**Background**

We are a small firm that builds test rigs to order, about two of this kind a year, each for one university orthopaedic laboratory. These groups test implants and ligament repairs on donated knees. They need a knee simulator: a rig that takes a human knee specimen through a slow squat while its muscles pull.

**Goals**

- Squat from 20° to 100° of knee flexion, in one to five minutes each way. The hip centre lies 430 mm from the knee, the ankle centre 420 mm.
- The specimen's own ligaments guide the joint. The shin must be free to turn 25° each way and tilt sideways 15° each way; the thigh must tilt 12° each way.
- Five muscles, three in front and two behind, each pulled separately with up to 1,000 N at the tendon, over 150 mm of travel.
- A force of 50 to 250 N under the ankle, read to 1 N.
- A torn tendon, a power cut or a wrong command must not crush a specimen or a finger. The ends of travel must suit each specimen.

**Constraints**

- Bones arrive cut about 200 mm from the joint, with shafts about 30 mm thick.
- The laboratory's ultrasonic tracker needs three 12 mm emitters each on femur, tibia and patella.
- Floor area 1.4 m square, hanging cables included; height 2.4 m.
- Mass up to 150 kg without the control cabinet, which stands beside the rig and must unplug from it.
- No tipping at a push of 250 N, 2 m up (IEC 61010-1).
- Supply 230 V; drives of 2,600 W in all.
- Saline, blood and disinfectant drip on the rig and must be collected.
- Materials, bought parts and machining: up to €50,000 a rig.

**Design reasoning**

**What the squat asks for**

1. **Travel.** I design for 110° of flexion, to have some in hand. With links of 430 and 420 mm, hip and ankle are 837 mm apart at 20° and 488 mm at 110°, so one of them must move 349 mm. The knee then reaches 348 mm forward.

2. **Load cases.** Three quadriceps at 1,000 N, on an estimated 45 mm arm, give 135 N m at the knee. At the upper end of travel the knee lies only 53 mm off the hip-ankle line: 135 / 0.053 is about 2,500 N at hip and ankle. On the bent leg the slide itself is the danger, so its drive is limited to 700 N.

**Where the leg stands**

3. **Upright, with the ankle plumb under the hip.** Lying down, the slide with its motor would be 1,505 mm long, too much for the floor area, and fluid would run along the specimen. Standing, it puts the motor at the top, out of the wet.

4. **A driven hip, not a falling one.** A free hip carried by the muscles alone would drop if a tendon tore. Here the slide sets the knee angle and the quadriceps regulate the ankle force. A 20 x 5 mm ball screw needs 700 x 0.005 / (2π x 0.9) = 0.62 N m; the 600 W servo gives 1.9. A belt on a 20 mm pulley radius would need 14 N m, and so a gearbox. A brake is there to hold the hip in a power cut. Against 2,500 N it needs 2,500 x 0.005 x 0.9 / (2π) = 1.8 N m, which the servo's maker has yet to confirm.

5. **Profile frame.** Welded 90 x 50 x 4 mm steel tube would weigh about 69 kg for the 8.3 m of main members, and need machining afterwards. Slotted aluminium profile bolts together and takes rails, boxes and leads in its slots.

**Holding the hip from one side**

6. **One carriage carries, the other guides.** Two driven carriages would need a second screw drive, and would twist the hip whenever they disagreed. So the far carriage takes the whole vertical load. Its four size 20 guide blocks bear the tilt about the screw: 2,500 N x 265 mm over 140 mm is 4,730 N, or about 2,370 N a block. The near bearing floats and only steadies the hip.

7. **The far stub pays for that.** At its journal the moment is 2,500 N x 131 mm = 327 N m. At 30 mm diameter that is 123 MPa; at the near stub's 20 mm it would be 416 MPa, too much for 303 stainless. Two taper roller bearings carry it. The yoke is 7075, and its far half is 60 mm wide against 30.

8. **Stops inside the column.** Two blocks clamp at any height behind the column's slit, to suit the specimen, and meet the ball nut or its block where no finger reaches. Buffer to buffer is 369 mm; limit switches trip first.

**Pulling five tendons**

9. **Drives on the deck, ropes in sheaths.** Five motors on the thigh would hang 8.7 kg on a specimen of 1.3 kg. Bowden cables avoid that, but their friction, which I put at a factor of 1.4, must be paid for: 1,000 N at the tendon needs 1,400 N at the drive. The 400 W servo's 1.27 N m gives 1,436 N through a 16 x 5 mm screw. That is little margin.

10. **A slipping coupling protects each line.** Set to 1.4 N m, it gives way when the knee pulls a braked drive with 2,080 N at most; friction makes that 2,900 N at the tendon. The 2.5 mm rope breaks at 4,400 N, the wire eye below it at 4,300.

11. **One load cell at a tendon.** Each drive has a cell ahead of its sheath. Only the middle quadriceps has a second one behind it. Five would cost more and crowd the thigh, so the other lines are calibrated against this one.

**An ankle that leaves the knee free**

12. **Gimbal and spindle.** Flexion and sideways tilt share a 303 stainless cross block; the tibia turns in paired angular contact bearings. On the fully bent leg the 17 mm journal has 700 N x 110 mm x sin 57° = 65 N m, or 134 MPa.

13. **Six-axis sensor below the gimbal.** It is rated for 3,800 N along its axis, against 2,500, and resolves 0.5 N.

14. **A nylon thumb screw** holds the shank while specimens are changed. Should someone run the slide against it, it shears before the steel parts suffer: at 44 N m at most, with about 70 MPa in the spindle.

15. **Bone pots.** Cement and eight screws hold each bone in a bore of 47 to 50 mm, which leaves at least 8 mm of cement round a 30 mm shaft.

**Wet work and wiring**

16. A film funnel, tube and hose lead drips to a lift-out stainless pan. Rubber lips close the column's slit.

17. All leads end in a box under the deck, motor power above an earthed partition and signals below it. Five different plugs lead to the cabinet, so none can be swapped.

**Making, at two rigs a year**

No part justifies tooling.

- Frame and column: sawn profile, drilled and tapped in jigs.
- Carriages, drive blocks, yoke and gimbal plates: milled from aluminium, with inside corners rounded for the cutter. Cross block and thigh bars: milled from stainless steel.
- Stubs, spindles and sleeves: turned from 303 stainless. Pots and hub: turned aluminium.
- Base plate and deck: laser cut, then drilled. Box and lid: laser cut and folded.
- Marker carriers: printed in nylon powder.
- Bought: servos, ball screws, rails, bearings, couplings, sensors, ropes, connectors.

**Assembly and service**

1. Bolt the base, legs, uprights and base plate.
2. Build the slide on a bench and screw it to the far upright; fit the near rail and carriage.
3. Join yoke, stubs and hub, set them between the carriages, and hang the thigh.
4. Stack pedestal, sensor, gimbal and spindle.
5. Build five identical drives on the deck, add guard and connector box, and lift the deck on with a hoist, as it then weighs about 40 kg.
6. Fit the potted specimen, markers and tendon lines.

Ropes come with the lower terminal swaged on. They thread upward into a screwed cone terminal, so changing one needs no press. Windows in the end caps reach the guide blocks' grease nipples, and a plugged port in the column the ball nut's.

**Check against the brief**

- Flexion 20° to 100°: met, 16° to 111° between switches.
- One to five minutes: met; 291 mm in one minute is under 5 mm/s on average, and a steady knee speed needs 7.6 mm/s near 100°. The slide can do 100 mm/s; its 6 mm/s limit holds only while a specimen is being mounted.
- Free angles: met, 30° shin turn, 20° shin tilt, 15° thigh tilt.
- 1,000 N at the tendon: to be tested; it depends on the sheath's friction, which above a factor of 1.4 calls for a straighter run or a slicker liner, and four of the five forces are known only by calibration.
- 150 mm muscle travel: met, 150 mm between switches. Each switch trips 5 mm before its buffer, so the slide runs 160 mm from buffer to buffer; with 150 there, only 140 would be of use. A 90° squat takes about 71.
- Ankle force read to 1 N: met in resolution, 0.5 N; accuracy to be tested. Holding 50 to 250 N: to be tested.
- Safe failure: missed for fingers, and to be tested for the specimen. A braked muscle drive can load its tendon to 2,900 N before the coupling slips; the laboratory must say what its specimens bear, and the slide's force limit be set so that it pulls no tendon harder. During a test the slide can still close the leg or gimbal on a hand with 700 N, so a light curtain round them must stop all drives, save for the slide's 6 mm/s under a held key while a specimen is mounted. Whether it can stand far enough off for the drives' stopping time, clear of the sheaths and within the floor area, is still to be worked out. Adjustable ends of travel: met, by the stops on the hip slide; those of the muscle drives are fixed, so each muscle's servo drive has position limits, which are set to the specimen before a test.
- Bones and emitters: met, with pots for 30 mm shafts and three carriers of three emitters. A bone cut 200 mm from the knee's centre enters its pot by at least 71 mm.
- Floor: met for the feet, which cover 1,010 x 1,020 mm; to be tested for the hanging cables. With the sheath loops the depth is about 1,140 mm with the hip as drawn, which leaves 260 mm for their swelling as the hip rises.
- Height: met, about 2,120 mm with the motor leads.
- Mass: to be weighed; a tally of the pieces comes to about 139 kg.
- Tipping: met by calculation. The feet's edges stand about 500 mm from the mass centre, so even a rig of 120 kg would resist 120 x 9.81 x 0.5 = 589 N m against the 500 needed. At 420 mm it would resist only 494.
- Supply: met, 600 + 5 x 400 = 2,600 W at 230 V.
- Fluids: missed behind the shin, and to be tested elsewhere. Funnel and pan catch most of what falls in front of the shin. The fully bent knee reaches 348 mm forward, where a GN 1/2 pan would end at 340 inside; the GN 2/3 pan ends at 429. Drips behind a nearly straight leg may miss both, so the funnel must reach round the back of the shin. How its film closes there, and still lets the shin turn 30° each way, has to be worked out. Unplugging: met.
- Cost: not costed; quotes for materials, bought parts and machining must be added up against the €50,000 before release. Stock profile, one driven carriage, identical muscle drives and the single tendon cell serve it.

The model that follows has neither the light curtain nor the funnel's back part yet. It can't be released until both are in.

design.py (build123d, millimetres) builds the pieces and their assembly, and ends with product, the parts list, where each made piece names the folder of its shop programs. Its other words: bodies: what moves as one, the first standing still; joins: how the copies of a body hold; joints: a tree, each at 0 in the pose drawn; flexible: thin and springy; stops: copies that meet at the end of a range; loops: pins that close a linkage; couples: gears, screws, belts and cables; cables: drawn only; order: each copy with the way it comes from, and how far; show: about six seconds of the product at work; set: formed after fitting; bends: pressed aside as the other moves; carries: the load of its use; yearly: how many are made in a year; spec: the ratings, loads, sizes and flows of such a product; drives: what moves each axis; tools: tool points with their payload. Part 1 of 5:

FILE: design.py
"""Upright knee squat simulator: a driven hip slide, gimballed hip and ankle, and five cable-driven muscles."""

import math
from functools import cache

from build123d import *


X, Y, Z = Vector(1, 0, 0), Vector(0, 1, 0), Vector(0, 0, 1)


def sin(degrees):
    return math.sin(math.radians(degrees))


def cos(degrees):
    return math.cos(math.radians(degrees))


def corners(a, b):
    return [(i * a, j * b) for j in (-1, 1) for i in (-1, 1)]


def pair(a, b=0):
    return [(-a, b), (a, b)]


def ring(d, angles):
    return [(d / 2 * cos(a), d / 2 * sin(a)) for a in angles]


def on_x(pattern, x):
    return [(x, y, z) for y, z in pattern]


def on_y(pattern, y):
    return [(x, y, z) for x, z in pattern]


def on_z(pattern, z):
    return [(x, y, z) for x, y in pattern]


# ---------------------------------------------------------------- standards
PITCH = {3: 0.5, 4: 0.7, 5: 0.8, 6: 1, 8: 1.25, 10: 1.5, 12: 1.75, 20: 2.5}
CLEARANCE = {3: 3.4, 4: 4.5, 5: 5.5, 6: 6.6, 8: 9, 10: 11, 12: 13.5}  # ISO 273
COUNTERBORE = {4: 8, 5: 10, 6: 11, 8: 15, 10: 18}
CAP_HEAD = {3: 5.5, 4: 7, 5: 8.5, 6: 10, 8: 13, 10: 16, 12: 18}  # ISO 4762
KEY = {3: 2.5, 4: 3, 5: 4, 6: 5, 8: 6, 10: 8, 12: 10}
BEARINGS = {"6000": (10, 26, 8), "6001": (12, 28, 8), "6002": (15, 32, 9), "6004": (20, 42, 12), "7003": (17, 35, 10), "7004": (20, 42, 12), "7201": (12, 32, 20), "32006": (30, 55, 17)}
TAPER_CUP_W = 13  # the outer ring of a 32006
NEEDLE_THRUST = (35, 52, 4)  # AXK 3552 between two 1 mm races
LOCKNUT_12, LOCKNUT_17, LOCKNUT_20, FINE_PITCH = (12, 19, 8), (17, 24, 9), (20, 30, 11), 1  # thread, flats, height
LOCKNUT_30, HIP_NUT_PITCH = (30, 41, 7), 1.5
DOWEL_5, DOWEL_6 = (5, 16), (6, 16)
DOWEL_PLAY = 2  # of two dowels, the second stands in a slot that is so much longer than wide
DIAGONALS = (45, 135, 225, 315)
LEAD_IN = 0.5
RIM_BREAK = 0.5  # the chamfer round a laser-cut plate
SLIP = 0.04  # taken off a spigot that slides into its bore
TIGHT = 0.03  # added to a spigot that is pressed in
FLOAT = 1.5  # how far a floating bearing can slide in its seat


def housed(bearing):
    """Diameter (N7) and depth of a bearing's seat."""
    return BEARINGS[bearing][1] - 0.02, BEARINGS[bearing][2]


def floating(bearing):
    """Diameter (G7) and depth of a seat in which the outer ring floats."""
    return BEARINGS[bearing][1] + 0.02, BEARINGS[bearing][2] + FLOAT


# ---------------------------------------------------------------- the leg and its axes
THIGH_L, SHANK_L = 430, 420
HIP_ANGLE = 33
KNEE_X = THIGH_L * sin(HIP_ANGLE)
ANKLE_ANGLE = math.degrees(math.asin(KNEE_X / SHANK_L))
KNEE_ANGLE = HIP_ANGLE + ANKLE_ANGLE
ANKLE_Z = 375
KNEE_Z = ANKLE_Z + SHANK_L * cos(ANKLE_ANGLE)
HIP_Z = KNEE_Z + THIGH_L * cos(HIP_ANGLE)
FLEXION, HIP_ABDUCTION, FEMORAL_TURN = 65, 15, 20
ANKLE_ABDUCTION, TIBIAL_TURN = 20, 30
KNEE_RANGE = (20, 110)
SLIDE_RANGE = (-235, 134)  # buffer to buffer, with the stops set for this specimen, whose knee needs -222 to 128
MUSCLE_RANGE = (-75, 85)  # pulled in, paid out; 150 of it lies between the limit switches
# The loads that the pieces are sized for. A test puts 50 to 250 N on the ankle, and up to 1000 N on a quadriceps tendon.
HIP_LOAD = 2500  # three quadriceps at 1000 N on a 45 mm arm push the nearly straight leg against the braked slide, and as hard on the ankle
SHANK_LOAD = 700  # the slide's current limit, on the fully bent leg
LINE_LOAD = 2900  # the knee draws the rope out of a braked drive until its coupling slips, at 2080 N at most; the sheath's friction adds the rest

# ---------------------------------------------------------------- frame: 45 series profile, 10 mm slot
CELL, SLOT, LIP, SLOT_DEEP, CORE = 45, 10, 6, 13, 10.2
SLOT_NUT_T, KEY_WAY_D, SCREW_WAY = 3.8, 9.5, (15, 33)  # the ways by which a key, and a whole screw, reach the inner slot
NEAR_Y, FAR_Y = -178, 304  # inner faces of the uprights
# The feet's edges stand 500 from the mass centre all round, so that a push of 250 N at 2 m doesn't tip the rig (IEC 61010-1).
BASE_X, END_Y = (-415, 470), (-410, 580)  # between the end members, and their length
BASE_Y = (NEAR_Y - 2 * CELL, FAR_Y)  # between the side members
BASE_Z = 90  # under the base members
BASE_TOP = BASE_Z + 2 * CELL
CROSS_X, END_X = (-62.5, 62.5), (BASE_X[0] - CELL / 2, BASE_X[1] + CELL / 2)
SIDE_Y = (BASE_Y[0] - CELL / 2, BASE_Y[1] + CELL / 2)
LEG_Y, LEG_L = (END_Y[0] + 25, END_Y[1] - 25), 55
CORES = (-CELL / 2, CELL / 2)
PLATE_X, PLATE_Y, PLATE_W, PLATE_T = (CROSS_X[0] - CELL / 2, BASE_X[1] + CELL), (BASE_Y[0], FAR_Y - 1), 410, 12.7  # a spine from upright to upright, and a wing for the pan
PLATE_TOP = BASE_TOP + PLATE_T
PLATE_SCREWS = [(x, y) for x in CROSS_X for y in (-150, 160, 280)] + [(END_X[1], y) for y in (-150, 150)]
BRACKET_T, BRACKET_HOLE = 6, 27
NEAR_CORES = [(0, NEAR_Y - CELL + c) for c in CORES]
FAR_CORES = [(c, SIDE_Y[1]) for c in CORES]
NEAR_BRACKET_Y = NEAR_CORES[0][1]
TRAY_AT, TRAY, TRAY_RIM, TRAY_CORNER = (264.5, 0), (354, 325, 40), 12.5, 25  # EN 631 pan GN 2/3, which reaches out under the bent knee
FINGER_NOTCH = (30, 22)  # its width, and how far it reaches past the pan's rim
UPRIGHT_HOLES = [(38.5, 1100), (6.5, 970), (38.5, 930), (6.5, 910)]  # spare holes in the near upright's front: from its middle, and height
SHEET_T = 1.52
DECK_Z, DECK_T = 1890, 9.53
DECK_X, DECK_Y, DECK_EAR = (-225, 100), (BASE_Y[0], FAR_Y + CELL), 110
DECK_WINDOW = ((-175, 45), (-110, 230))  # under the drives' beds
DECK_TOP = DECK_Z + DECK_T
BEARER_Y = (-150, 270)
BEARER_SCREWS = [(x, y) for y in BEARER_Y for x in (-200, -65, 70)]

# ---------------------------------------------------------------- ball rails: width, height, bolt, depth of its counterbore
RAIL_20, RAIL_15, RAIL_PITCH = (20, 17.5, 5, 8.5), (15, 15, 4, 5.3), 60
BLOCK_H, BLOCK_SCREWS = 30, corners(16, 18)  # size 20 block
FLANGE_BLOCK_H, FLANGE_BLOCK_SCREWS = 24, corners(19, 15)  # size 15 flange block
RAIL_X, RAIL_Z, RAIL_L = 31, 400, 1060
NEAR_RAIL_Z, NEAR_RAIL_L = 220, 1240
SLOT_BAR = (14, 6)
RAIL_SUNK = 1.5  # a rail lies against a milled shoulder of this height
NIPPLE, NIPPLE_Z, NIPPLE_WAY = (6, 12), 24, 9  # the grease nipple on a block's end, and its window in the end cap


def rail_holes(length):
    count = int((length - 30) // RAIL_PITCH) + 1
    return [(length - (count - 1) * RAIL_PITCH) / 2 + k * RAIL_PITCH for k in range(count)]


# ---------------------------------------------------------------- screw drive, the same on all six axes; z = 0 is the bearing block's motor face
MOTOR_SQUARE, MOTOR_PILOT, MOTOR_FLANGE_T, MOTOR_SHAFT = 60, 50, 8, (14, 30)  # 60 mm servo face
MOTOR_SCREWS = ring(70, DIAGONALS)
MOTOR_L = {400: 145, 600: 165}
POWER_SOCKET, ENCODER_SOCKET = (23, 50), (12, 16)  # thread, and distance from the motor's tail
BELL_L, BELL_SPIGOT, BELL_ROOM, SHOULDER_D = 60, 3, 46, 27
# Between the bell's spigot and the outer rings lies a gap of 0.4 to 1.1, as the rings' widths fall. A laminated shim is peeled to that gap and the nip.
SHIM, SHIM_GAP, NIP = (26, 31.9), 0.5, 0.03
THRUST_Z = BELL_SPIGOT + SHIM_GAP
THRUST_END = THRUST_Z + BEARINGS["7201"][2]
SCREW_TAIL, COUPLING_L, COUPLING_Z, COUPLING_CLAMP = (10, -22), 46, -54, 11
COUPLING_D, COUPLING_HUB, COUPLING_STEP, SLIP_RING_D = 32, 13, 26, 42
LEAD = 5
NUT_20 = dict(screw=20, body=36, flange=58, flats=44, length=41, bolt=6, holes=ring(47, DIAGONALS))  # DIN 69051 flange nut
NUT_16 = dict(screw=16, body=28, flange=48, flats=40, length=32, bolt=5, holes=ring(38, DIAGONALS))
NUT_FLANGE_T = 10
BUFFER_D, BUFFER_L, SWITCH_L = 10, 10, 45
# At each end of each axis the slide passes a limit switch sideways, meets a rubber buffer up to 5 further on, and then lands on metal.
SWITCH_LEAD, SWITCH_GAP = 5, 1.5

# ---------------------------------------------------------------- hip slide
COLUMN_W, COLUMN_D, COLUMN_Z, COLUMN_L = 100, 80, 300, 1200
COLUMN_Y = FAR_Y - COLUMN_D
COLUMN_SLOTS = [COLUMN_Y + COLUMN_D / 2 + y for y in (-13, 13)]
CAVITY, CAVITY_BAYS, SLIT = (60, 58), (68, 40), 20
SLIT_REBATE = (34, 3)  # the stops' clamps lie flush in it
SEAL_FOOT, SEAL_LIP = (1, 9), 0.8
GREASE_PORT_Z = 1050  # reaches the ball nut's nipple with the hip at this pose
SCREW_IN = 41  # from the column's face to the ball screw
SCREW_Y = COLUMN_Y + SCREW_IN
PORTS = [(x, y + COLUMN_D / 2 - SCREW_IN) for x, y in corners(41, 32)]  # about the screw
COLUMN_SCREWS = [(c, z) for z in (380, 900, 1420) for c in CORES]
FOOT_BLOCK, HEAD_BLOCK_T, FOOT_DRAIN = (104, 92, 45), 35, (-25, -24)
STAND = (60, COLUMN_Z - FOOT_BLOCK[2] - PLATE_TOP)
CARRIAGE_W, CARRIAGE_H, CARRIAGE_BACK, CARRIAGE_FACE = 176, 230, -4, 46
CARRIAGE_CHANNEL, CAP_T, CARRIAGE_SEAM = 110, 10, (18, 0.6)
BLOCKS = corners(RAIL_X, 70)
CARRIAGE_SCREWS = [(x + a, y + b) for x, y in BLOCKS for a, b in BLOCK_SCREWS]
CAP_SCREWS = pair(74, 21)
NUT_BLOCK, NECK_W, NECK_SCREWS = (57, 48, 56), 16, [(0, -17), (0, 17)]
HUB_PLATE, HUB_PLATE_SCREWS, HUB_PLATE_DOWELS = (160, 222, 12), corners(63, 97), pair(63)
HUB_DOWEL_DEEP = 7  # blind, from behind
HUB_D, HUB_L, HUB_SUNK, HUB_SCREWS = 85, 44, 3, ring(70, range(0, 360, 60))
# The stops meet the ball nut and its block inside the column, behind the seals, so that nothing closes on a finger.
STOP_BLOCK, STOP_NOSE, STOP_SCREWS = (48, 64, 17), (20, 12), [(0, -26), (0, -50)]
STOP_SPINE, BUFFER_PROUD, BUFFER_ROOM = (17, 3.5), 3, 13
STOP_Z = (HIP_Z + SLIDE_RANGE[0] - NUT_BLOCK[2] / 2 - NUT_FLANGE_T - BUFFER_PROUD, HIP_Z + SLIDE_RANGE[1] + NUT_BLOCK[2] / 2 + BUFFER_PROUD)
REBATE_FLOOR, WALL_INSIDE = RAIL_SUNK - SLIT_REBATE[1], CAVITY[1] / 2 - SCREW_IN  # out from the column's face
# The limit switches lie flush in the column's side slots, and each feels a magnet in the nut block from 10 before it to 10 past it.
SLOT_SWITCH, SLOT_SWITCH_SCREW, SLOT_SWITCH_REACH, MAGNET = (15, 30, 8.5), 9, 10, (8, 3)
SLIDE_TRIP = (SLIDE_RANGE[0] + SWITCH_LEAD, SLIDE_RANGE[1] - 2)  # the upper one trips at 16 degrees of the knee, 4 past the start pose
SIDE_SLOT = (8, 4, 12)  # width, lip, depth
NEAR_W, NEAR_H, NEAR_BACK, NEAR_FACE, NEAR_CHANNEL = 76, 92, 2, 42, 46
NEAR_BLOCK_T, NEAR_BLOCK_SCREWS = 18, [(-30, 0), (30, 0), (0, -37), (0, 37)]
NEAR_CAP_SCREWS = pair(30.5, 14)
CHEEK_PLATE, CHEEK_PLATE_Z, CHEEK_PLATE_SCREWS = (31, 6), 5, pair(33, 24)
BLANK_AT = (28, 9)
FLAG_X, FLAG_FOOT, FLAG_SCREWS = 20, 38, (-12, 11)
FLAG_Y, FLAG_Z, BOND_AT = (-32, 24), (19, 41), (-26, 26)
BOND_D, TIE_MOUNT, TIE_AT, TIE_EYE = 4, 11, (-14, 26), 4.5
BOND_COIL = ((130, 120, 1340), (350, 190, 1690), 16, 24)  # its ends, radius and turns

# ---------------------------------------------------------------- hip
# The near carriage only guides, so the far stub carries the whole hip load: 330 N m, or 125 MPa in its journal, and 13 kN on a bearing that bears 44.
HUB_FACE = COLUMN_Y - CARRIAGE_FACE - HUB_PLATE[2] - HUB_L
COLLAR = (26, 2)
YOKE_T, YOKE_OUT, YOKE_IN, YOKE_LOW, YOKE_TOP, LUG_D = 30, -NEAR_Y - NEAR_FACE - NEAR_BLOCK_T - COLLAR[1], 103, -16, 64, 38
YOKE_FAR, YOKE_FAR_T, YOKE_FAR_LOW, YOKE_FAR_FROM = HUB_FACE - 1, 60, -28, 30  # its far half is twice as thick
STUB_FLANGE, STUB_SHOULDER, STUB_SPIGOT, STUB_SCREWS = (78, 9), (37, 1), (20, 8), corners(21, 19)
HUB_FLOOR = HUB_L + HUB_FACE - YOKE_FAR - STUB_FLANGE[1] - 0.5  # the floor of the recess that hides the stub's flange
CONE_Z, CUP_WEB = STUB_FLANGE[1] + STUB_SHOULDER[1], 3  # along the stub
HIP_NUT_Z = CONE_Z + 2 * BEARINGS["32006"][2] + CUP_WEB
HIP_STOP_R = 33.5
HIP_BLOCK, HIP_BLOCK_CUT = (150, 202, 26), (33, 17)
YOKE_UNDER = HIP_BLOCK[2] / 2 * cos(HIP_ABDUCTION) + HIP_BLOCK[1] / 2 * sin(HIP_ABDUCTION)  # the block meets it at full abduction
BUSH_FLANGE, BUSH_L = (18, 2), 12
HIP_POCKET = (YOKE_T + 2 * BUSH_FLANGE[1], 54)
HIP_PIN_D, HIP_PIN_SCREW = 16, -30
HIP_PLUG = (20, 20)  # thread and length; it takes the leg's thrust along the pin, up to 570 N, and the small set screw only keeps the pin from turning
FEMUR_SET = -10  # bars and pot lie behind the line from hip to knee
BAR_TOP, BAR_END, BAR_L, BAR_T, BAR_Y = 70, 50, 173, 12, 36
BAR_HOLE = (12, 116)
BAR_TOP_SCREW, BAR_END_SCREW = 22, 10
FLANGE_D, FLANGE_T, BOSS_D, BOSS_L = 88, 12, 50, 24
FLANGE_EDGE, NICK, NICK_ANGLES = 2, (2.4, 6), range(0, 360, 30)  # the line cell rides over the edge; the nicks mark the femoral rotation
FLANGE_W = -HIP_BLOCK[2] / 2 - BAR_L - FLANGE_T
CUP_GAP, FEMORAL_CUP, FEMORAL_CLAMP_R, WASHER_T = 1, (82, 12), 34, 1.6
POT_D, POT_BORE, POT_L, POT_FLOOR, BONE_D = 62, 50, 90, 10, 30
POT_LOW_BORE = 47  # the taper lets the cement out
POT_SCREWS = [(a, z) for z in (20, 54) for a in DIAGONALS]
FEMORAL_SPIGOT, TIBIAL_SPIGOT = (30, 6), (50, 22)
SPIGOT_LAND, SPIGOT_WAIST, CLAMP_DOWN = 2, (49, 13), 13  # behind a short land the spigot is waisted, so that it can't wedge
FEMORAL_POT_W = FLANGE_W - CUP_GAP - FEMORAL_CUP[1]
SPINDLE_COLLAR, SPINDLE_THREAD_L = 20, 12
FEMORAL_SPINDLE_END = BOSS_L - 0.5 + SPINDLE_THREAD_L

# ---------------------------------------------------------------- ankle
CROSS_BLOCK, SIDE_T, SIDE_GAP = (64, 76, 40), 12, 2
SLEEVE_HEAD, SLEEVE_PILOT, STOP_R, STOP_PIN = (20, 2.5), 8, 24, 6
CHEEK_W, CHEEK_LOW, CHEEK_SHOULDER, CHEEK_TOP, CHEEK_CROWN = 74, 57, 2, 36, 36
CHEEK_Y, CAGE_X = CROSS_BLOCK[1] / 2 + SIDE_GAP, CROSS_BLOCK[0] / 2 + SIDE_GAP
# The ankle lock is a nylon screw, and so its own fuse: it holds the shank's 7 N m, and shears at 28 to 44 N m if the slide is run against it.
# The sensor then has 50 N m of its 80, and the spindle 70 MPa.
ANKLE_LOCK, ANKLE_LOCK_R = (8, 20), 25
ANKLE_LOCK_STROKE = ANKLE_LOCK[1] - SIDE_T
FORK_T, FORK_SCREWS = 11, corners(24, CHEEK_Y + SIDE_T / 2)
ANKLE_PLATE, SLIDE_PLATE_T, ADAPTER_T, SLIDE_SCREWS, SLIDE_PLAY = (96, 108), 6, 15, corners(42.5, 42), 6
SENSOR_D, SENSOR_T, SENSOR_TOP, SENSOR_UNDER = 94.5, 33.3, ring(60, range(0, 360, 60)), ring(70, range(30, 360, 60))
SENSOR_Z = ANKLE_Z - CHEEK_LOW - FORK_T - SLIDE_PLATE_T - ADAPTER_T - SENSOR_T
PEDESTAL_D, PEDESTAL_H, PEDESTAL_TOP_T, PEDESTAL_SCREWS = 150, SENSOR_Z - PLATE_TOP, 16, ring(128, DIAGONALS)
CAGE_W, CAGE_LOW, CAGE_TOP, TOP_PLATE = 60, 22, 95, (2 * (CAGE_X + SIDE_T), 70, 10)
CAGE_SCREW, CORNER_SCREW = 6.5, 22
CAGE_SCREWS, CORNER_SCREWS = [corners(CAGE_X + SIDE_T / 2, y) for y in (CAGE_SCREW, CORNER_SCREW)]
GUARD_W, GUARD_L = 26, 109
LUG, LUG_AT, LUG_SCREW, LUG_SLOT = (50, 26, 10), (15, 49), 7, (30, 14, 8)
HOUSING_W = CAGE_TOP + TOP_PLATE[2]
HOUSING_D, HOUSING_LOW, HOUSING_FLANGE, HOUSING_SCREWS, TIBIAL_LOCK_Z = 44, 40, (66, 12), ring(55, DIAGONALS), -20
# The spindle stands in two 25 degree angular contact bearings, back to back. HIP_LOAD along the shank counts as 1.3 kN in one of them, and SHANK_LOAD on the bent leg as 1.4 kN; it bears 3.1.
SEAL_T, TIBIAL_SPACER_D = 7, 29
TIBIAL_CUP, TIBIAL_CUP_W, TIBIAL_CUP_FLOOR = (66, 43), 162, 14
# The spindle's head takes 94 N m from the cup: 120 MPa in the shank under it, 135 MPa in the journal.
SPINDLE_HEAD, SPINDLE_ROOT, CUP_SCREWS, TIBIAL_SHOULDER_D = (46, 8), 2, ring(34, DIAGONALS), 30
TOP_PLATE_HOLES = (-4, 4)
TIBIAL_POT_W = TIBIAL_CUP_W + TIBIAL_CUP[1]
CLAMP_SCREW = 5
# The cup's clamp screws meet the guard bars at the ends of the tibial rotation.
CLAMP_ANGLE = TIBIAL_TURN + math.degrees(math.atan2(GUARD_W / 2, CAGE_X) + math.asin(CLAMP_SCREW / 2 / math.hypot(GUARD_W / 2, CAGE_X)))
TIBIAL_CLAMPS = (CLAMP_ANGLE, 180 - CLAMP_ANGLE, 180 + CLAMP_ANGLE, -CLAMP_ANGLE)
DRAIN_D, DRAIN_WALL, DRAIN_W, DRAIN_L, DRAIN_STRAP_W = 50, 2, 32, 110, 119
FUNNEL_RIM, FUNNEL_H = [(-16, -16), (44, -33), (103, 38), (88, 148), (-10, 180), (-22, 95)], 58
DRAIN_X = CAGE_X + SIDE_T + DRAIN_D / 2
HOSE_TAIL = (DRAIN_D / 2 + 18, 0, -6)
HOSE_BIGHT, HOSE_BIGHT_R = (275, -65, PLATE_TOP - TRAY[2] + 8), 45  # the hose's slack lies in a half turn on the pan's floor

# ---------------------------------------------------------------- markers
STRAP_W, STRAP_T = 20, 2
CARRIER_R, CARRIER_T, CARRIER_STEM = POT_D / 2 + 2, 6, 24
PRINT_PLAY = 0.4  # in the printed seats of glued stems
EMITTERS, EMITTER = [(-22, 0), (22, 0), (0, 52)], (12, 6)
FEMORAL_MARKER, TIBIAL_MARKER = (-55, -280, -247), (-20, 258, 277)  # facing; height of carrier and of strap along the bone
PATELLA_PLATE, PATELLA_EMITTERS = (38, 50), [(-11, 17), (3, 2), (-9, -11)]
BONE_PIN = (4, 40)
PATELLA_CLAMP, PATELLA_PAD, MARKER_PLUG = (-13, 4), (10, 4), (7, 14)

# ---------------------------------------------------------------- muscle drives and lines
DRIVE_X, DRIVE_PITCH, DRIVE_H = 85, 75, 52
DRIVE_Y = [60 + DRIVE_PITCH * k for k in range(-2, 3)]
DRIVE_W, DRIVE_BLOCK_T, DRIVE_TOP, ROPE_H, DRIVE_SCREW_X, DRIVE_DOWEL_X = 64, 30, 54, 38, 14, 26
# Bed, blocks and tie bar are a closed frame round the screw: at 1400 N the blocks tilt by 0.1 mrad to each other.
BED_T, TIE, TIE_TONGUE, TIE_SCREW_X = 16, (40, 10), 2, 12
BLOCK_FOOT = DRIVE_H - RAIL_SUNK
SLIDE_W, SLIDE_L, SLIDE_TOP, POST = 54, 60, 24, (24, 16)
NUT_FLOAT = 0.5  # the slide's bore is this much wider than the ball nut's body
POST_TOP = ROPE_H + POST[0] / 2
SLIDE_S = DRIVE_BLOCK_T + BUFFER_L - MUSCLE_RANGE[0]
END_S = SLIDE_S + MUSCLE_RANGE[1] + SLIDE_L + NUT_FLANGE_T + BUFFER_L
DRIVE_L = END_S + DRIVE_BLOCK_T
DRIVE_RAIL_S, DRIVE_RAIL_L = 35, 230
SLIDE_BUFFER, END_BUFFER, SLIDE_STOP, END_STOP = (21, -14), (-21, 0), (-21, -14), (21, 0)
GUARD_T, GUARD_OFF, GUARD_SIDE_SCREWS = 5, 11, (12, 42)
LOAD_CELL, TERMINAL_L, LONG_TERMINAL_L, CONE_TERMINAL = (25, 30), 26, 64, (10, 29)
SWITCH_S = (SLIDE_S + MUSCLE_RANGE[0] + SWITCH_LEAD, SLIDE_S + MUSCLE_RANGE[1] + POST[1] + LOAD_CELL[1] - SWITCH_LEAD)  # they look down on the post and on the cell
ADJUSTER_L, ADJUSTER_HEAD, ROPE_D, SHEATH_D = 48, 14, 2.5, 6
# Each line: its outlet in the hip block, the point that it aims at, and the length of bare rope down to its clevis.
LINES = {
    "vastus lateralis": ((50, -42), (58, -16, -410), 170),
    "rectus femoris": ((50, 0), (62, 0, -410), 170),
    "vastus medialis": ((50, 42), (58, 16, -410), 170),
    "biceps femoris": ((-55, -55), (-56, -36, -430), 198),
    "semimembranosus": ((-55, 55), (-56, 36, -430), 198),
}
CLEVIS_W, CLEVIS_L, CLEVIS_PIN_Z, LOOP_L, TRAP_L = 12, 43, 36, 40, 86  # DIN 71752 G 6x24
# The eye's two legs and the braid round them are 5.2 by 3.2. The sleeve, of oval tube with a bore of 6 by 4, slides over them, and is swaged down on them.
EYE_WIRE, EYE_PITCH, BRAID_T, BRAID_D, BRAID_ROWS = 2, 1.9, 0.6, (9.6, 11.4), 14  # swaged, the legs' strands nest by 0.1
CRIMP_TUBE, CRIMP_WALL, CRIMP_L = (8, 6, 1), 1.1, 16
CRIMP_BORE = EYE_WIRE + 2 * BRAID_T
LINE_CELL, LINE_CELL_EDGE, LINE_CELL_GAP = (30, 14), 3, 3
LINE_CELL_LEAD = -60  # its lead leaves forward and to the far side, and arches over the third line

# ---------------------------------------------------------------- electrics
BOX, BOX_AT, LID_H, LID_PLAY = (190, 370, 130), (200, 60), 14, 0.3  # hangs under the deck
BOX_SCREWS, LID_SCREW_X, EARTH_AT = corners(62, 150), 55, (-130, 29)
DECK_BOND_AT, LID_EARTH_AT = (-65, -90), (-45, 150)
PILLAR_L, PARTITION_X, PARTITION_Y = 55, 184, (-166, 182)  # motor power lies above the partition, the signals below it
WAYS = [42 * (3.5 - k) for k in range(8)]  # stop button and markers, five muscles, hip slide, ankle sensor
POWER_Z, SIGNAL_Z, POWER_GLAND, SIGNAL_GLAND = 29, 90, (20, 24), (25, 29)  # the two rows; thread and flats
POWER_HOLES, SIGNAL_HOLES = {"power": (0, 0, 9)}, {"thick": (-4, 0, 7), "cell": (4.8, 0, 4), "switch 1": (2.2, 5, 3.5), "switch 2": (2.2, -5, 3.5)}
# Heavy-duty connector housings of sizes 16 B and 10 B: length of the cut-out, pitch of the screws, and place on the box's far end
MOTOR_PORT, DATA_PORT, PORT_W, PORT_SCREW_W = (82, 103, (0, POWER_Z)), (60, 83, (-42, SIGNAL_Z)), 35, 32
ROUND_PORTS, ROUND_PORT_D = {"Stop socket": 20, "Tracker socket": 47, "Sensor socket": 74}, 16
BOARD, BOARD_T, BOARD_X, BOARD_SCREWS, STANDOFF_L = (60, 290), 1.6, 15, [(x, y) for y in (-140, -42, 42, 140) for x in (-25, 25)], 8
CELL_HEADERS, SUPPLY_HEADER, OUTPUT_HEADER = [(20, y) for y in WAYS[1:7]], (18, 128), (-11.5, -125)
PLUG_L, MOTOR_SOCKET_H = 45, MOTOR_SQUARE / 2 + 16
RISER_X, RISER_D, CLIP_Z = (-10, 0, 10), (3.5, 4, 7), range(700, 1701, 250)  # the sensors' leads up the far upright's back
SOCKET_BLOCK, SOCKET_BLOCK_AT = (62, 66, 15), (302, 557)
SWITCH_JUNCTION, SWITCH_JUNCTION_AT = (38, 56, 15), (COLUMN_SLOTS[0], 514)
STOP_BUTTON, STOP_BUTTON_Z = (68, 68, 53), 1350
MARKER_JUNCTION, MARKER_JUNCTION_Z = (44, 70, 22), 930


# ================================================================ features
def toward(point, into):
    """The place of a screw or tool at a point, with its -z along the given way."""
    return Location(Plane(origin=point, z_dir=-Vector(into)))


def lathe_body(outline):
    with BuildSketch(Plane.XZ) as half:
        Polygon(*outline, align=None)
    return Solid.revolve(half.sketch.face(), 360, Axis.Z)


def broken(outline, size):
    """A half section (radius, z) with a chamfer on each outside corner."""
    points = [Vector(p) for p in outline]
    sense = sum(a.cross(b).Z for a, b in zip(points, points[1:] + points[:1]))
    out = []
    for a, b, c in zip(points[-1:] + points[:-1], points, points[1:] + points[:1]):
        back, on = a - b, c - b
        square = abs(back.dot(on)) < 1e-6 and on.cross(back).Z * sense > 0
        if size and square and b.X > 0 and min(back.length, on.length) > 2.5 * size:
            out += [b + back.normalized() * size, b + on.normalized() * size]
        else:
            out.append(b)
    return [(p.X, p.Y) for p in out]


def turned(*outline, edge=LEAD_IN):
    """Revolves a half section, given as (diameter, z), about z."""
    add(lathe_body(broken([(d / 2, z) for d, z in outline], edge)))


def hole(points, into, d, depth, kind="drill", through=False, head=None):
    """Holes of one kind: drill, bore, ream, seat, tap, fine (tapped 1 mm) or port (tapped in a profile's own bore).
    head: the (diameter, depth) of a counterbore; with depth 0, of a countersink."""
    r, over = d / 2, 1 if through else 0
    if head and head[1]:
        outline = [(head[0] / 2, 0), (head[0] / 2, -head[1]), (r, -head[1])]
    elif head:
        outline = [(head[0] / 2, 0), (r, r - head[0] / 2)]
    elif kind in ("ream", "seat"):
        outline = [(r + LEAD_IN, 0), (r, -LEAD_IN)]
    else:
        outline = [(r, 0)]
    outline.append((r, -depth - over))
    if kind in ("tap", "ream") and not through:
        r, depth = ((d - PITCH[d]) / 2, depth + 2 * PITCH[d]) if kind == "tap" else (r - 0.08, depth + 1)
        outline += [(r, outline[-1][1]), (r, -depth)]
    point = 0 if through or kind in ("seat", "bore", "port") else 0.6 * r
    cutter = lathe_body([(0, 0), *outline, (0, -depth - over - point)])
    with Locations(*[toward(p, into) for p in points]):
        add(cutter, mode=Mode.SUBTRACT)


def tapped(points, into, m, depth, through=False):
    hole(points, into, m, depth, "tap", through)


def cleared(points, into, m, depth, sunk=0):
    """Clearance holes, counterbored if sunk."""
    hole(points, into, CLEARANCE[m], depth, through=True, head=(COUNTERBORE[m], sunk) if sunk else None)


def countersunk(points, into, m, depth):
    hole(points, into, CLEARANCE[m], depth, through=True, head=(2.24 * m, 0))


def seat(point, into, d, depth, through=False):
    """A bored seat with a lead-in and a flat shoulder."""
    hole([point], into, d, depth, "seat", through)


def dowel_slot(point, into, d, depth):
    """As wide as its dowel, with a lead-in. It points along x at the other dowel, so that it sets the angle and leaves their distance free."""
    mouth = Plane(origin=point, x_dir=X, z_dir=into)
    for width, deep, taper in ((d, depth, 0), (d + 2 * LEAD_IN, LEAD_IN, 45)):
        with BuildSketch(mouth) as outline:
            SlotCenterToCenter(DOWEL_PLAY, width)
        extrude(outline.sketch, deep, taper=taper, mode=Mode.SUBTRACT)


def break_rims(plate):
    """Chamfers a plate's outline and windows, on both faces."""
    levels = plate.edges().group_by(Axis.Z)
    chamfer(levels[0] + levels[-1], RIM_BREAK)


def stop_groove(z, into, radius, first, last, pin, depth):
    """An arc about z in which a stop pin or clamp screw runs from the first to the last angle."""
    width = pin + 0.5
    spare = math.degrees(0.25 / radius)
    with BuildSketch(Plane.XY.offset(z)) as groove:
        SlotArc(CenterArc((0, 0), radius, first + spare, last - first - 2 * spare, mode=Mode.PRIVATE), width)
    extrude(groove.sketch, depth, dir=into, mode=Mode.SUBTRACT)


def slab(x, y, z, radius=0, mode=Mode.ADD):
    """A block between the limits x, y and z; a single number is a width about 0. radius rounds the edges along z."""
    x, y, z = [v if isinstance(v, tuple) else (-v / 2, v / 2) for v in (x, y, z)]
    with BuildSketch(Plane.XY.offset(z[0])) as outline:
        with Locations((sum(x) / 2, sum(y) / 2)):
            RectangleRounded(x[1] - x[0], y[1] - y[0], radius) if radius else Rectangle(x[1] - x[0], y[1] - y[0])
    extrude(outline.sketch, z[1] - z[0], mode=mode)


def rod(point, along, d, length, mode=Mode.ADD):
    add(Solid.make_cylinder(d / 2, length, Plane(origin=point, z_dir=along)), mode=mode)


def hexagon(flats, z0, z1, mode=Mode.ADD):
    with BuildSketch(Plane.XY.offset(z0)) as outline:
        RegularPolygon(flats / 2, 6, major_radius=False)
    extrude(outline.sketch, z1 - z0, mode=mode)


def radial(angle, radius, z):
    """A point on a cylinder about z, and the way from there to the axis."""
    return Vector(radius * cos(angle), radius * sin(angle), z), Vector(-cos(angle), -sin(angle), 0)


# ================================================================ standard parts
@cache
def cap_screw(m, length):
    with BuildPart() as p:
        turned((0, -length), (m, -length), (m, 0), (CAP_HEAD[m], 0), (CAP_HEAD[m], m), (0, m), edge=0)
        hexagon(KEY[m], 0.45 * m, m, Mode.SUBTRACT)
    return p.part


@cache
def button_screw(m, length):
    with BuildPart() as p:
        d, h = 1.9 * m if m < 6 else 1.75 * m, 0.55 * m
        turned((0, -length), (m, -length), (m, 0), (d, 0), (d, 0.15 * h), (0.85 * d, 0.55 * h), (0.45 * d, h), (0, h), edge=0)
        hexagon(0.6 * m, 0.4 * h, h, Mode.SUBTRACT)
    return p.part


@cache
def flat_screw(m, length):
    with BuildPart() as p:
        turned((0, -length), (m, -length), (m, -0.62 * m), (2.24 * m, 0), (0, 0), edge=0)
        hexagon(0.6 * m, -0.44 * m, 0, Mode.SUBTRACT)
    return p.part


@cache
def set_screw(m, length):
    with BuildPart() as p:
        turned((0, -length), (m - 1.2, -length), (m, 0.6 - length), (m, 0), (0, 0), edge=0)
        hexagon(m / 2, -0.6 * m, 0, Mode.SUBTRACT)
    return p.part


@cache
def dowel(d, length):
    with BuildPart() as p:
        turned((0, 0), (d, 0), (d, length), (0, length), edge=0.4)
    return p.part


@cache
def nut(m, flats, height):
    with BuildPart() as p:
        hexagon(flats, 0, height)
        rod((0, 0, 0), Z, m, height, Mode.SUBTRACT)
    return p.part


@cache
def locknut(size):
    """Its brass-tipped set screw locks it on the thread."""
    m, flats, height = size
    with BuildPart() as p:
        add(nut(m, flats, height))
        rod((0, flats / 2, height / 2), -Y, 4, 1, Mode.SUBTRACT)
    return p.part


def make_clinch_nut():
    with BuildPart() as p:
        turned((3, -0.9), (4.2, -0.9), (4.2, 0), (6.3, 0), (6.3, 1.5), (3, 1.5), edge=0)
    return p.part


@cache
def washer(bore, d, t):
    with BuildPart() as p:
        turned((bore, 0), (d, 0), (d, t), (bore, t), edge=0)
    return p.part


@cache
def inner_ring(size):
    bore, d, w = BEARINGS[size]
    lip = bore + 0.32 * (d - bore)
    with BuildPart() as p:
        turned((bore, 0), (lip, 0), (lip, w), (bore, w), edge=0.3)
    return p.part


@cache
def outer_ring(size):
    """The outer ring with the balls and the two recessed seals."""
    bore, d, w = BEARINGS[size]
    lip, land = bore + 0.32 * (d - bore) + 0.4, d - 0.28 * (d - bore)
    with BuildPart() as p:
        turned((lip, 0.4), (land, 0.4), (land, 0), (d, 0), (d, w), (land, w), (land, w - 0.4), (lip, w - 0.4), edge=0.3)
    return p.part


def make_taper_cone():
    """The inner ring of a 32006 with its rollers; z = 0 is its back."""
    bore, d, w = BEARINGS["32006"]
    with BuildPart() as p:
        turned((bore, 0), (43, 0), (43, 2), (d - 4, 2), (d - 4, w - TAPER_CUP_W), (d - 10, w - 0.5), (37, w - 0.5), (37, w), (bore, w), edge=0.3)
    return p.part


def make_taper_cup():
    _, d, w = BEARINGS["32006"]
    with BuildPart() as p:
        turned((d - 3.8, w - TAPER_CUP_W), (d, w - TAPER_CUP_W), (d, w), (d - 9.8, w), (d - 9.8, w - 0.5), edge=0.3)
    return p.part


@cache
def slot_nut(m, slot=SLOT, lip=LIP):
    """Slides in the slot; z = 0 is the profile's face."""
    with BuildPart() as p:
        slab(slot - 0.4, 20, (-lip, -1))
        slab(2 * slot - 1, 20, (-lip - SLOT_NUT_T, -lip))
        rod((0, 0, 0), -Z, m, SLOT_DEEP, Mode.SUBTRACT)
    return p.part


def make_slot_plate():
    """Spreads a screw head's force over the slot's lips; z = 0 is the profile's face."""
    with BuildPart() as p:
        slab(2 * SLOT - 1, 20, (-LIP - SLOT_NUT_T, -LIP))
        rod((0, 0, 0), -Z, 8.5, SLOT_DEEP, Mode.SUBTRACT)
    return p.part


def make_core_screw():
    """Its head slides behind a slot's lips, and clamps them to the end of the next profile."""
    with BuildPart() as p:
        turned((0, -30), (12, -30), (12, -LIP - 0.5), (SLOT - 0.4, -LIP - 0.5), (SLOT - 0.4, 0), (2 * SLOT - 1, 0), (2 * SLOT - 1, 1.5), (14, 4), (0, 4), edge=0)
        hexagon(6, 0.5, 4, Mode.SUBTRACT)
    return p.part


def profile_cap(cores):
    """Its soft pegs are drawn at their free size."""
    with BuildPart() as p:
        slab(len(cores) * CELL, CELL, (0, 4), 3)
        for x in cores:
            rod((x, 0, 0), -Z, CORE + 0.6, 8)
    return p.part


def make_drip_tray():
    """Deep-drawn, so its corners are tight; z = 0 is the underside of its rim."""
    (x, y, deep), t = TRAY, 0.8
    with BuildPart() as p:
        slab(x, y, (0, t), 14)
        slab(x - 2 * TRAY_RIM, y - 2 * TRAY_RIM, (t - deep, 0), TRAY_CORNER)
        slab(x - 2 * (TRAY_RIM + t), y - 2 * (TRAY_RIM + t), (2 * t - deep, t), TRAY_CORNER - t, Mode.SUBTRACT)
    return p.part


def make_drain_plug():
    """z = 0 is the drain tube's end; the hose tail points downhill. The soft wall is drawn at its free size, and is squeezed by a fifth."""
    bore = DRAIN_D - 2 * DRAIN_WALL + 1.2
    with BuildPart() as p:
        turned((0, -12), (DRAIN_D, -12), (DRAIN_D, 0), (bore, 0), (bore, 10), (bore - 6, 10), (bore - 6, -9.5), (0, -9.5))
        rod(HOSE_TAIL, -X, 9, 20)
        rod(HOSE_TAIL, -X, 6, 25, Mode.SUBTRACT)
    return p.part


def make_corner_bracket():
    with BuildPart() as p:
        with BuildSketch(Plane.XZ):
            Polygon((0, 0), (CELL, 0), (CELL, BRACKET_T), (BRACKET_T, CELL), (0, CELL), align=None)
        extrude(amount=CELL / 2 - 1, both=True)
        slab((BRACKET_T, CELL), CELL - 10, (BRACKET_T, CELL), mode=Mode.SUBTRACT)
        cleared([(BRACKET_HOLE, 0, BRACKET_T)], -Z, 8, BRACKET_T)
        cleared([(BRACKET_T, 0, BRACKET_HOLE)], -X, 8, BRACKET_T)
    return p.part


def make_levelling_foot():
    top = BASE_Z - LEG_L
    with BuildPart() as p:
        turned((0, 0), (80, 0), (80, 6), (30, 18), (12, 18), (12, top + 20), (0, top + 20), edge=0)
        hexagon(18, top - 6, top)
    return p.part


def rail_section(size, play=0.0):
    w, h = size[0] / 2 + play, size[1] + play
    with BuildSketch(Plane.XZ) as s:
        side = [(w, 0), (w, 0.3 * h), (w - 2, 0.42 * h), (w - 2, 0.6 * h), (w, 0.72 * h), (w, 0.9 * h), (w - 1.5, h)]
        Polygon(*side, *[(-x, z) for x, z in side[::-1]], align=None)
    return s.sketch


@cache
def ball_rail(size, length):
    with BuildPart() as p:
        extrude(rail_section(size), length, dir=Y)
        hole([(0, y, size[1]) for y in rail_holes(length)], -Z, CLEARANCE[size[2]], size[1], through=True, head=(CAP_HEAD[size[2]] + 1, size[3]))
    return p.part


def make_guide_block():
    with BuildPart() as p:
        slab(44, 50.5, (4.6, BLOCK_H))
        slab(43, 77.5, (4.6, BLOCK_H - 0.6))  # end caps with wipers
        rod((0, 77.5 / 2, NIPPLE_Z), Y, *NIPPLE)
        extrude(rail_section(RAIL_20, 0.05), 40, both=True, mode=Mode.SUBTRACT)
        tapped(on_z(BLOCK_SCREWS, BLOCK_H), -Z, 5, 7)
    return p.part


def make_flange_block():
    with BuildPart() as p:
        slab(47, 39.4, (FLANGE_BLOCK_H - 9, FLANGE_BLOCK_H))
        slab(32, 61.4, (4.3, FLANGE_BLOCK_H - 0.6))
        extrude(rail_section(RAIL_15, 0.05), 32, both=True, mode=Mode.SUBTRACT)
        tapped(on_z(FLANGE_BLOCK_SCREWS, FLANGE_BLOCK_H), -Z, 5, 9, through=True)
    return p.part


@cache
def servo_case(watts):
    """Stator, brake and encoder housing, with two sockets toward +y; the flange face is z = 0."""
    length = MOTOR_L[watts]
    with BuildPart() as p:
        slab(MOTOR_SQUARE, MOTOR_SQUARE, (-length, 0), 3)
        for x, y in corners(MOTOR_SQUARE / 2, MOTOR_SQUARE / 2):
            slab((x - 11, x + 11), (y - 11, y + 11), (-length, -MOTOR_FLANGE_T), 4, Mode.SUBTRACT)
        rod((0, 0, 0), Z, MOTOR_PILOT - SLIP, 3)
        for d, z in (POWER_SOCKET, ENCODER_SOCKET):
            rod((0, 0, z - length), Y, d, MOTOR_SOCKET_H)
        cleared(on_z(MOTOR_SCREWS, 0), -Z, 5, MOTOR_FLANGE_T)
        rod((0, 0, 3), -Z, MOTOR_SHAFT[0] + 0.1, 23, Mode.SUBTRACT)
        rod((0, 0, -20), -Z, 30.2, 60.2, Mode.SUBTRACT)
    return p.part


def make_servo_rotor():
    with BuildPart() as p:
        turned((0, -80.1), (30, -80.1), (30, -20.1), (MOTOR_SHAFT[0], -20.1), MOTOR_SHAFT, (0, MOTOR_SHAFT[1]), edge=0)
    return p.part


def coupling(bellows_z, *ahead):
    """Two clamp hubs and the bellows, which begins at bellows_z; z = 0 is the motor's end."""
    end = COUPLING_L - COUPLING_HUB
    bellows = [(COUPLING_D - 6 + 5 * (k % 2), z) for k, z in enumerate(range(bellows_z, end + 1, 2))]
    with BuildPart() as p:
        turned((MOTOR_SHAFT[0], 0), (COUPLING_D, 0), (COUPLING_D, COUPLING_HUB), *ahead, *bellows, (COUPLING_D, end), (COUPLING_D, COUPLING_L),
               (SCREW_TAIL[0], COUPLING_L), (SCREW_TAIL[0], COUPLING_STEP), (MOTOR_SHAFT[0], COUPLING_STEP), edge=0)
    return p.part


def make_coupling():
    return coupling(COUPLING_HUB)


def make_slip_coupling():
    """Disc springs press its balls into their seats; they jump out at the set torque, whichever side drives."""
    return coupling(25, (SLIP_RING_D, COUPLING_HUB), (SLIP_RING_D, 19), (SLIP_RING_D - 6, 19), (SLIP_RING_D - 6, 25))


@cache
def ball_screw(d, end, journal):
    """With machined ends: a tail for the coupling, M12x1 for the locknut, and a journal for the floating bearing."""
    bore, _, width = BEARINGS[journal]
    thread = THRUST_Z - LOCKNUT_12[2] - 2
    with BuildPart() as p:
        turned((0, SCREW_TAIL[1]), SCREW_TAIL, (SCREW_TAIL[0], thread), (12, thread), (12, THRUST_END), (d, THRUST_END), (d, end), (bore, end), (bore, end + width + 1), (0, end + width + 1), edge=0)
    return p.part


def ball_nut(size):
    """The flange stands on z = 0, the body hangs below it."""
    with BuildPart() as p:
        with BuildSketch():
            Circle(size["flange"] / 2)
            Rectangle(size["flange"], size["flats"], mode=Mode.INTERSECT)
        extrude(amount=NUT_FLANGE_T)
        rod((0, 0, 0), -Z, size["body"] - SLIP, size["length"])
        rod((0, 0, NUT_FLANGE_T), -Z, size["screw"] + 0.1, size["length"] + NUT_FLANGE_T, Mode.SUBTRACT)
        cleared(on_z(size["holes"], NUT_FLANGE_T), -Z, size["bolt"], NUT_FLANGE_T - 1)
        rod((-size["flange"] / 2, 0, NUT_FLANGE_T / 2), X, 5, 2, Mode.SUBTRACT)  # flush grease nipple
    return p.part


def make_blanking_screw():
    with BuildPart() as p:
        turned((0, -6), (6, -6), (6, 0), (11, 0), (11, 6), (9, 9), (5, 10.5), (0, 10.5), edge=0)
    return p.part


def make_shaft_seal():
    d = BEARINGS["7003"][1]
    with BuildPart() as p:
        turned((d - 3, 0), (d, 0), (d, SEAL_T), (SPINDLE_COLLAR, SEAL_T), (SPINDLE_COLLAR, 3), (22, 3), (23, 5.5), (d - 3, 5.5), edge=0)
    return p.part

def make_slit_seal():
    """One of two lips that close the column's slit; drawn parted where the nut's neck and the stops' screws stand. x = 0 is the slit's middle."""
    with BuildPart() as p:
        slab((0.1, SLIT / 2), SEAL_LIP, (0, COLUMN_L))
        for z, w, h in ((HIP_Z, NECK_W, NUT_BLOCK[2] + 2), *[(face + way * y, 8.2, 10) for face, way in zip(STOP_Z, (1, -1)) for _, y in STOP_SCREWS]):
            slab(w, SLIT, (z - COLUMN_Z - h / 2, z - COLUMN_Z + h / 2), mode=Mode.SUBTRACT)
        slab((SLIT / 2 - SEAL_FOOT[0], SLIT / 2), SEAL_FOOT[1], (0, COLUMN_L))
    return p.part


def make_buffer():
    with BuildPart() as p:
        turned((0, -6), (4, -6), (4, 0), (BUFFER_D, 0), (BUFFER_D, BUFFER_L), (0, BUFFER_L), edge=0)
    return p.part


def make_end_switch():
    """M8 barrel; z = 0 is its sensing face."""
    with BuildPart() as p:
        turned((0, -SWITCH_L), (8, -SWITCH_L), (8, 0), (0, 0))
    return p.part


def make_slot_switch():
    """Slides in the side slot, z = 0, until its set screw jacks it against the lips; y = 0 is its sensor, and its lead leaves at -y."""
    (w, length, deep), (slot, lip, _) = SLOT_SWITCH, SIDE_SLOT
    with BuildPart() as p:
        slab(slot - 0.4, length, (-lip, 0), 1)
        slab(w, length, (-deep, -lip))
        rod((0, SLOT_SWITCH_SCREW, 0), -Z, 3, deep, Mode.SUBTRACT)
    return p.part


def make_thumb_screw():
    """DIN 464; z = 0 is its collar's face."""
    m, length = ANKLE_LOCK
    with BuildPart() as p:
        turned((0, -length), (m, -length), (m, 0), (16, 0), (16, 12), (30, 12), (30, 18), (0, 18), edge=0.6)
    return p.part


def make_tie_mount():
    """With its tie drawn tight round the lead, which runs along x."""
    with BuildPart() as p:
        slab(TIE_MOUNT, TIE_MOUNT, (0, 1.5), 1)
        slab(6, 7, (1.5, 3))
        rod((-1.25, 0, TIE_EYE), X, BOND_D + 2, 2.5)
        rod((-TIE_MOUNT / 2, 0, TIE_EYE), X, BOND_D, TIE_MOUNT, Mode.SUBTRACT)
    return p.part


def tension_cell(size, edge=1):
    d, length = size
    with BuildPart() as p:
        turned((0, 0), (d, 0), (d, length), (0, length), edge=edge)
        rod((0, 0, 0), Z, 6, min(11, length / 2 - 0.5), Mode.SUBTRACT)
        rod((0, 0, length), -Z, 6, min(11, length / 2 - 0.5), Mode.SUBTRACT)
    return p.part


def make_cone_terminal():
    """Its cap screws down on a split cone, which grips the rope; the M6 stud points to -z."""
    d, length = CONE_TERMINAL
    with BuildPart() as p:
        turned((0, -9), (6, -9), (6, 0), (d - 1, 0), (d - 1, length - 6), (5, length), (0, length), edge=0)
        hexagon(d, 0, 6)
        hexagon(d, 12, 20)
    return p.part


@cache
def rope_terminal(d, length):
    """Swaged on the rope; its M6 stud points to -z."""
    with BuildPart() as p:
        turned((0, -6), (6, -6), (6, 0), (7, 0), (7, 4), (d, 6), (d, length), (0, length), edge=0)
    return p.part


def make_line_stud():
    with BuildPart() as p:
        rod((0, 0, 0), -Z, 6, 16)
    return p.part


def make_adjuster():
    """M8 Bowden adjuster: the stem points to -z, the sheath sits in the head."""
    with BuildPart() as p:
        turned((0, -ADJUSTER_L), (8, -ADJUSTER_L), (8, 0), (9.5, 0), (9.5, ADJUSTER_HEAD), (0, ADJUSTER_HEAD))
        hexagon(10, 0, 5)
        rod((0, 0, ADJUSTER_HEAD), -Z, ROPE_D + 1.5, ADJUSTER_L + ADJUSTER_HEAD, Mode.SUBTRACT)
        rod((0, 0, ADJUSTER_HEAD), -Z, SHEATH_D + 0.4, 10, Mode.SUBTRACT)
    return p.part


def make_wiper_boot():
    """Pushed over the tip of an adjuster, z = 0."""
    with BuildPart() as p:
        turned((7.5, 12), (11, 12), (11, -2), (8, -8), (ROPE_D + 1.5, -8), (ROPE_D + 1.5, 0), (7.5, 0), edge=0)
    return p.part


def make_clevis():
    """The tapped end is z = 0; the fork points to +z."""
    with BuildPart() as p:
        rod((0, 0, 0), Z, CLEVIS_W - 2, 9)
        slab(CLEVIS_W, CLEVIS_W, (9, CLEVIS_L), 2)
        slab(CLEVIS_W, CLEVIS_W / 2, (12, CLEVIS_L), mode=Mode.SUBTRACT)
        rod((0, 0, 0), Z, 6, 12, Mode.SUBTRACT)
        rod((0, -CLEVIS_W, CLEVIS_PIN_Z), Y, 6, 2 * CLEVIS_W, Mode.SUBTRACT)
    return p.part


def make_clevis_pin():
    with BuildPart() as p:
        turned((0, -CLEVIS_W - 1), (6, -CLEVIS_W - 1), (6, 0), (8, 0), (8, 1.5), (0, 1.5), edge=0.3)
    return p.part


def make_trap_loop():
    """The finger trap's wire eye, round the pin at the origin. Its two legs run side by side through the whole crimp."""
    radius, x, throat = 3.05 + EYE_WIRE / 2, EYE_PITCH / 2, LOOP_L - 2
    flank = math.degrees(math.asin(radius / math.hypot(x, throat)) - math.atan2(x, throat))
    (touch,) = ring(2 * radius, [flank])
    with BuildPart() as p:
        with BuildLine(Plane.XZ) as path:
            FilletPolyline((x, LOOP_L + CRIMP_L), (x, throat), touch, radius=20)
            RadiusArc(touch, (0, -radius), radius)
        with BuildSketch(Plane.XY.offset(LOOP_L + CRIMP_L)):
            with Locations((x, 0)):
                Circle(EYE_WIRE / 2)
        sweep(path=path.wire())
        mirror(about=Plane.YZ)
    return p.part


def make_finger_trap():
    """The sleeve of braided steel wire, drawn tight on its tendon. Its wires lie round the eye's legs over the whole crimp; each line is proof-loaded to 3 kN."""
    neck = 24
    rows = [(0, 0.5, 0), (8, 0.55, 1), (16, 0.75, 0), *[(neck + k * (TRAP_L - neck) / BRAID_ROWS, 1, k + 1) for k in range(BRAID_ROWS + 1)]]
    with BuildPart() as p:
        weave = [Wire.make_polygon([(*ring(size * BRAID_D[(n + row) % 2], [36 * n])[0], z) for n in range(10)]) for z, size, row in rows]
        add(Solid.make_loft(weave, ruled=True))
        with BuildSketch():
            SlotCenterToCenter(EYE_PITCH, CRIMP_BORE)
            SlotCenterToCenter(EYE_PITCH, EYE_WIRE, mode=Mode.SUBTRACT)
        extrude(amount=-CRIMP_L)
    return p.part


def make_force_sensor():
    with BuildPart() as p:
        turned((0, 0), (SENSOR_D, 0), (SENSOR_D, SENSOR_T - 3), (SENSOR_D - 14, SENSOR_T - 3), (SENSOR_D - 14, SENSOR_T), (0, SENSOR_T))
        rod((0, 0, 14), Y, 14, SENSOR_D / 2 + 14)  # plug
        rod(*radial(-37, SENSOR_D / 2 + 1, 7), 5, 3)  # the cover's screw
        tapped(on_z(SENSOR_TOP, SENSOR_T), -Z, 6, 10)
        tapped(on_z(SENSOR_UNDER, 0), Z, 6, 11)
    return p.part


def make_emitter():
    with BuildPart() as p:
        turned((0, -4), (6, -4), (6, 0), (EMITTER[0], 0), EMITTER, (0, EMITTER[1]), edge=1)
    return p.part


def make_marker_socket():
    """The white socket under a carrier's lower edge, with the lead's plug in it."""
    with BuildPart() as p:
        slab(24, (-5, 0), (0, CARRIER_T))
        slab(5, (-13, -5), (1, CARRIER_T - 1))
    return p.part


def make_marker_plug():
    """The lead's black grip, on the nose of the white plug."""
    d, length = MARKER_PLUG
    with BuildPart() as p:
        turned((0, 0), (d, 0), (d, length - 5), (4.5, length), (0, length))
    return p.part


def motor_plug(d):
    """Keyed round plug with its coupling ring; z = 0 is the socket's face."""
    with BuildPart() as p:
        turned((0, 0), (d, 0), (d, -10), (d + 4, -10), (d + 4, 6), (d + 1, 6), (d + 1, 22), (0.6 * d + 2, PLUG_L - 10), (0, PLUG_L - 10))
    return p.part


def round_socket(keys):
    """M12 socket, coded by the keys at these angles; its flange lies on z = 0."""
    with BuildPart() as p:
        turned((0, -14), (12, -14), (12, -9), (ROUND_PORT_D, -9), (ROUND_PORT_D, 0), (19, 0), (19, 3), (14, 3), (14, 13), (11, 13), (11, 5), (0, 5), edge=0)
        for angle in keys:
            rod((*ring(10.4, [angle])[0], 5), Z, 1.8, 8)
    return p.part


def port_screws(port):
    return corners(port[1] / 2, PORT_SCREW_W / 2)


def bulkhead(port):
    """Heavy-duty connector housing with its crimp insert and locking lever; its flange lies on z = 0."""
    cut, pitch, _ = port
    with BuildPart() as p:
        slab(pitch + 10, PORT_W + 8, (0, 4), 4)
        slab(cut + 8, PORT_W + 6, (4, 28), 5)
        slab(cut - 2, PORT_W - 2, (22, 28), 3, Mode.SUBTRACT)
        slab(cut - 4, PORT_W - 4, (-14, 26), 2)
        slab(cut + 12, (PORT_W / 2 + 3, PORT_W / 2 + 6), (14, 24))
        cleared(on_z(port_screws(port), 4), -Z, 4, 4)
    return p.part


def gland(size, holes):
    """Its cap nut squeezes the insert on the cables; z = 0 is the wall's outside."""
    m, flats = size
    with BuildPart() as p:
        turned((0, -8), (m, -8), (m, 18), (m - 3, 24), (0, 24), edge=0)
        hexagon(flats, 0, 4)
        hexagon(flats, 8, 17)
        for x, y, d in holes.values():
            rod((x, y, 24), -Z, d, 32, Mode.SUBTRACT)
    return p.part


def make_pillar():
    """Hexagon spacer; its M5 stud points to -z."""
    with BuildPart() as p:
        hexagon(8, 0, PILLAR_L)
        rod((0, 0, 0), -Z, 5, 10)
        rod((0, 0, PILLAR_L), -Z, 5, 10, Mode.SUBTRACT)
    return p.part


def make_cable_clip():
    """Its two feet twist into the slots of a 90 mm face, z = 0."""
    with BuildPart() as p:
        slab(62, 14, (0, 3), 2)
        slab(36, 14, (3, 14), 2)
        for x in CORES:
            slab((x - SLOT / 2, x + SLOT / 2), 8, (-LIP, 0))
        for x, d in zip(RISER_X, RISER_D):
            rod((x, -7, 7), Y, d + 0.2, 14, Mode.SUBTRACT)
    return p.part


def housing(size, holes, radius=3):
    """A bought plastic box on z = 0, with its two screws sunk to 6 above its back."""
    slab(*size[:2], (0, size[2]), radius)
    hole(on_z(holes, size[2]), -Z, CLEARANCE[4], size[2], through=True, head=(COUNTERBORE[4], size[2] - 6))


JUNCTION_SCREWS = [(0, -20), (0, 20)]
SOCKET_BLOCK_SCREWS = [(COLUMN_SLOTS[1] - SOCKET_BLOCK_AT[0], y) for y in (-22, 22)]
STOP_BUTTON_SCREWS = [(c, c) for c in CORES]


def make_socket_block():
    """Three screened couplers, one above the other, with their sockets toward +x. They share no pin, and each has its own coding."""
    w, h, t = SOCKET_BLOCK
    with BuildPart() as p:
        housing(SOCKET_BLOCK, SOCKET_BLOCK_SCREWS, 2)
        for y in (-h / 6, h / 6):
            slab(w - 14, (y - 1.5, y + 1.5), (t - 3, t), mode=Mode.SUBTRACT)
        for y in (-h / 3, 0, h / 3):
            rod((w / 2, y, t / 2), X, 12, 14)
    return p.part


def junction(size):
    with BuildPart() as p:
        housing(size, JUNCTION_SCREWS)
    return p.part


def make_stop_box():
    with BuildPart() as p:
        housing(STOP_BUTTON, STOP_BUTTON_SCREWS, 6)
        rod((0, STOP_BUTTON[1] / 2, 20), Y, 16, 16)
    return p.part


def make_stop_knob():
    with BuildPart() as p:
        turned((0, 0), (28, 0), (28, 12), (22, 12), (22, 20), (40, 20), (40, 28), (30, 33), (0, 35), edge=0)
    return p.part


def make_standoff():
    return washer(3, 4.2, STANDOFF_L)


def make_earth_stud():
    with BuildPart() as p:
        rod((0, 0, 0), Z, 4, 12)
    return p.part


@cache
def pan_screw(d, length, head, height):
    with BuildPart() as p:
        turned((0, -length), (d, -length), (d, 0), (head, 0), (head, 0.6 * height), (0.7 * head, height), (0, height), edge=0)
        for size in ((0.5 * head, 0.7), (0.7, 0.5 * head)):
            slab(*size, (0.4 * height, height), mode=Mode.SUBTRACT)
    return p.part


def strap(section):
    """A hook-and-loop strap drawn tight round the given outline."""
    with BuildPart() as p:
        with BuildSketch():
            offset(section, STRAP_T)
            add(section, mode=Mode.SUBTRACT)
        extrude(amount=STRAP_W / 2, both=True)
    return p.part
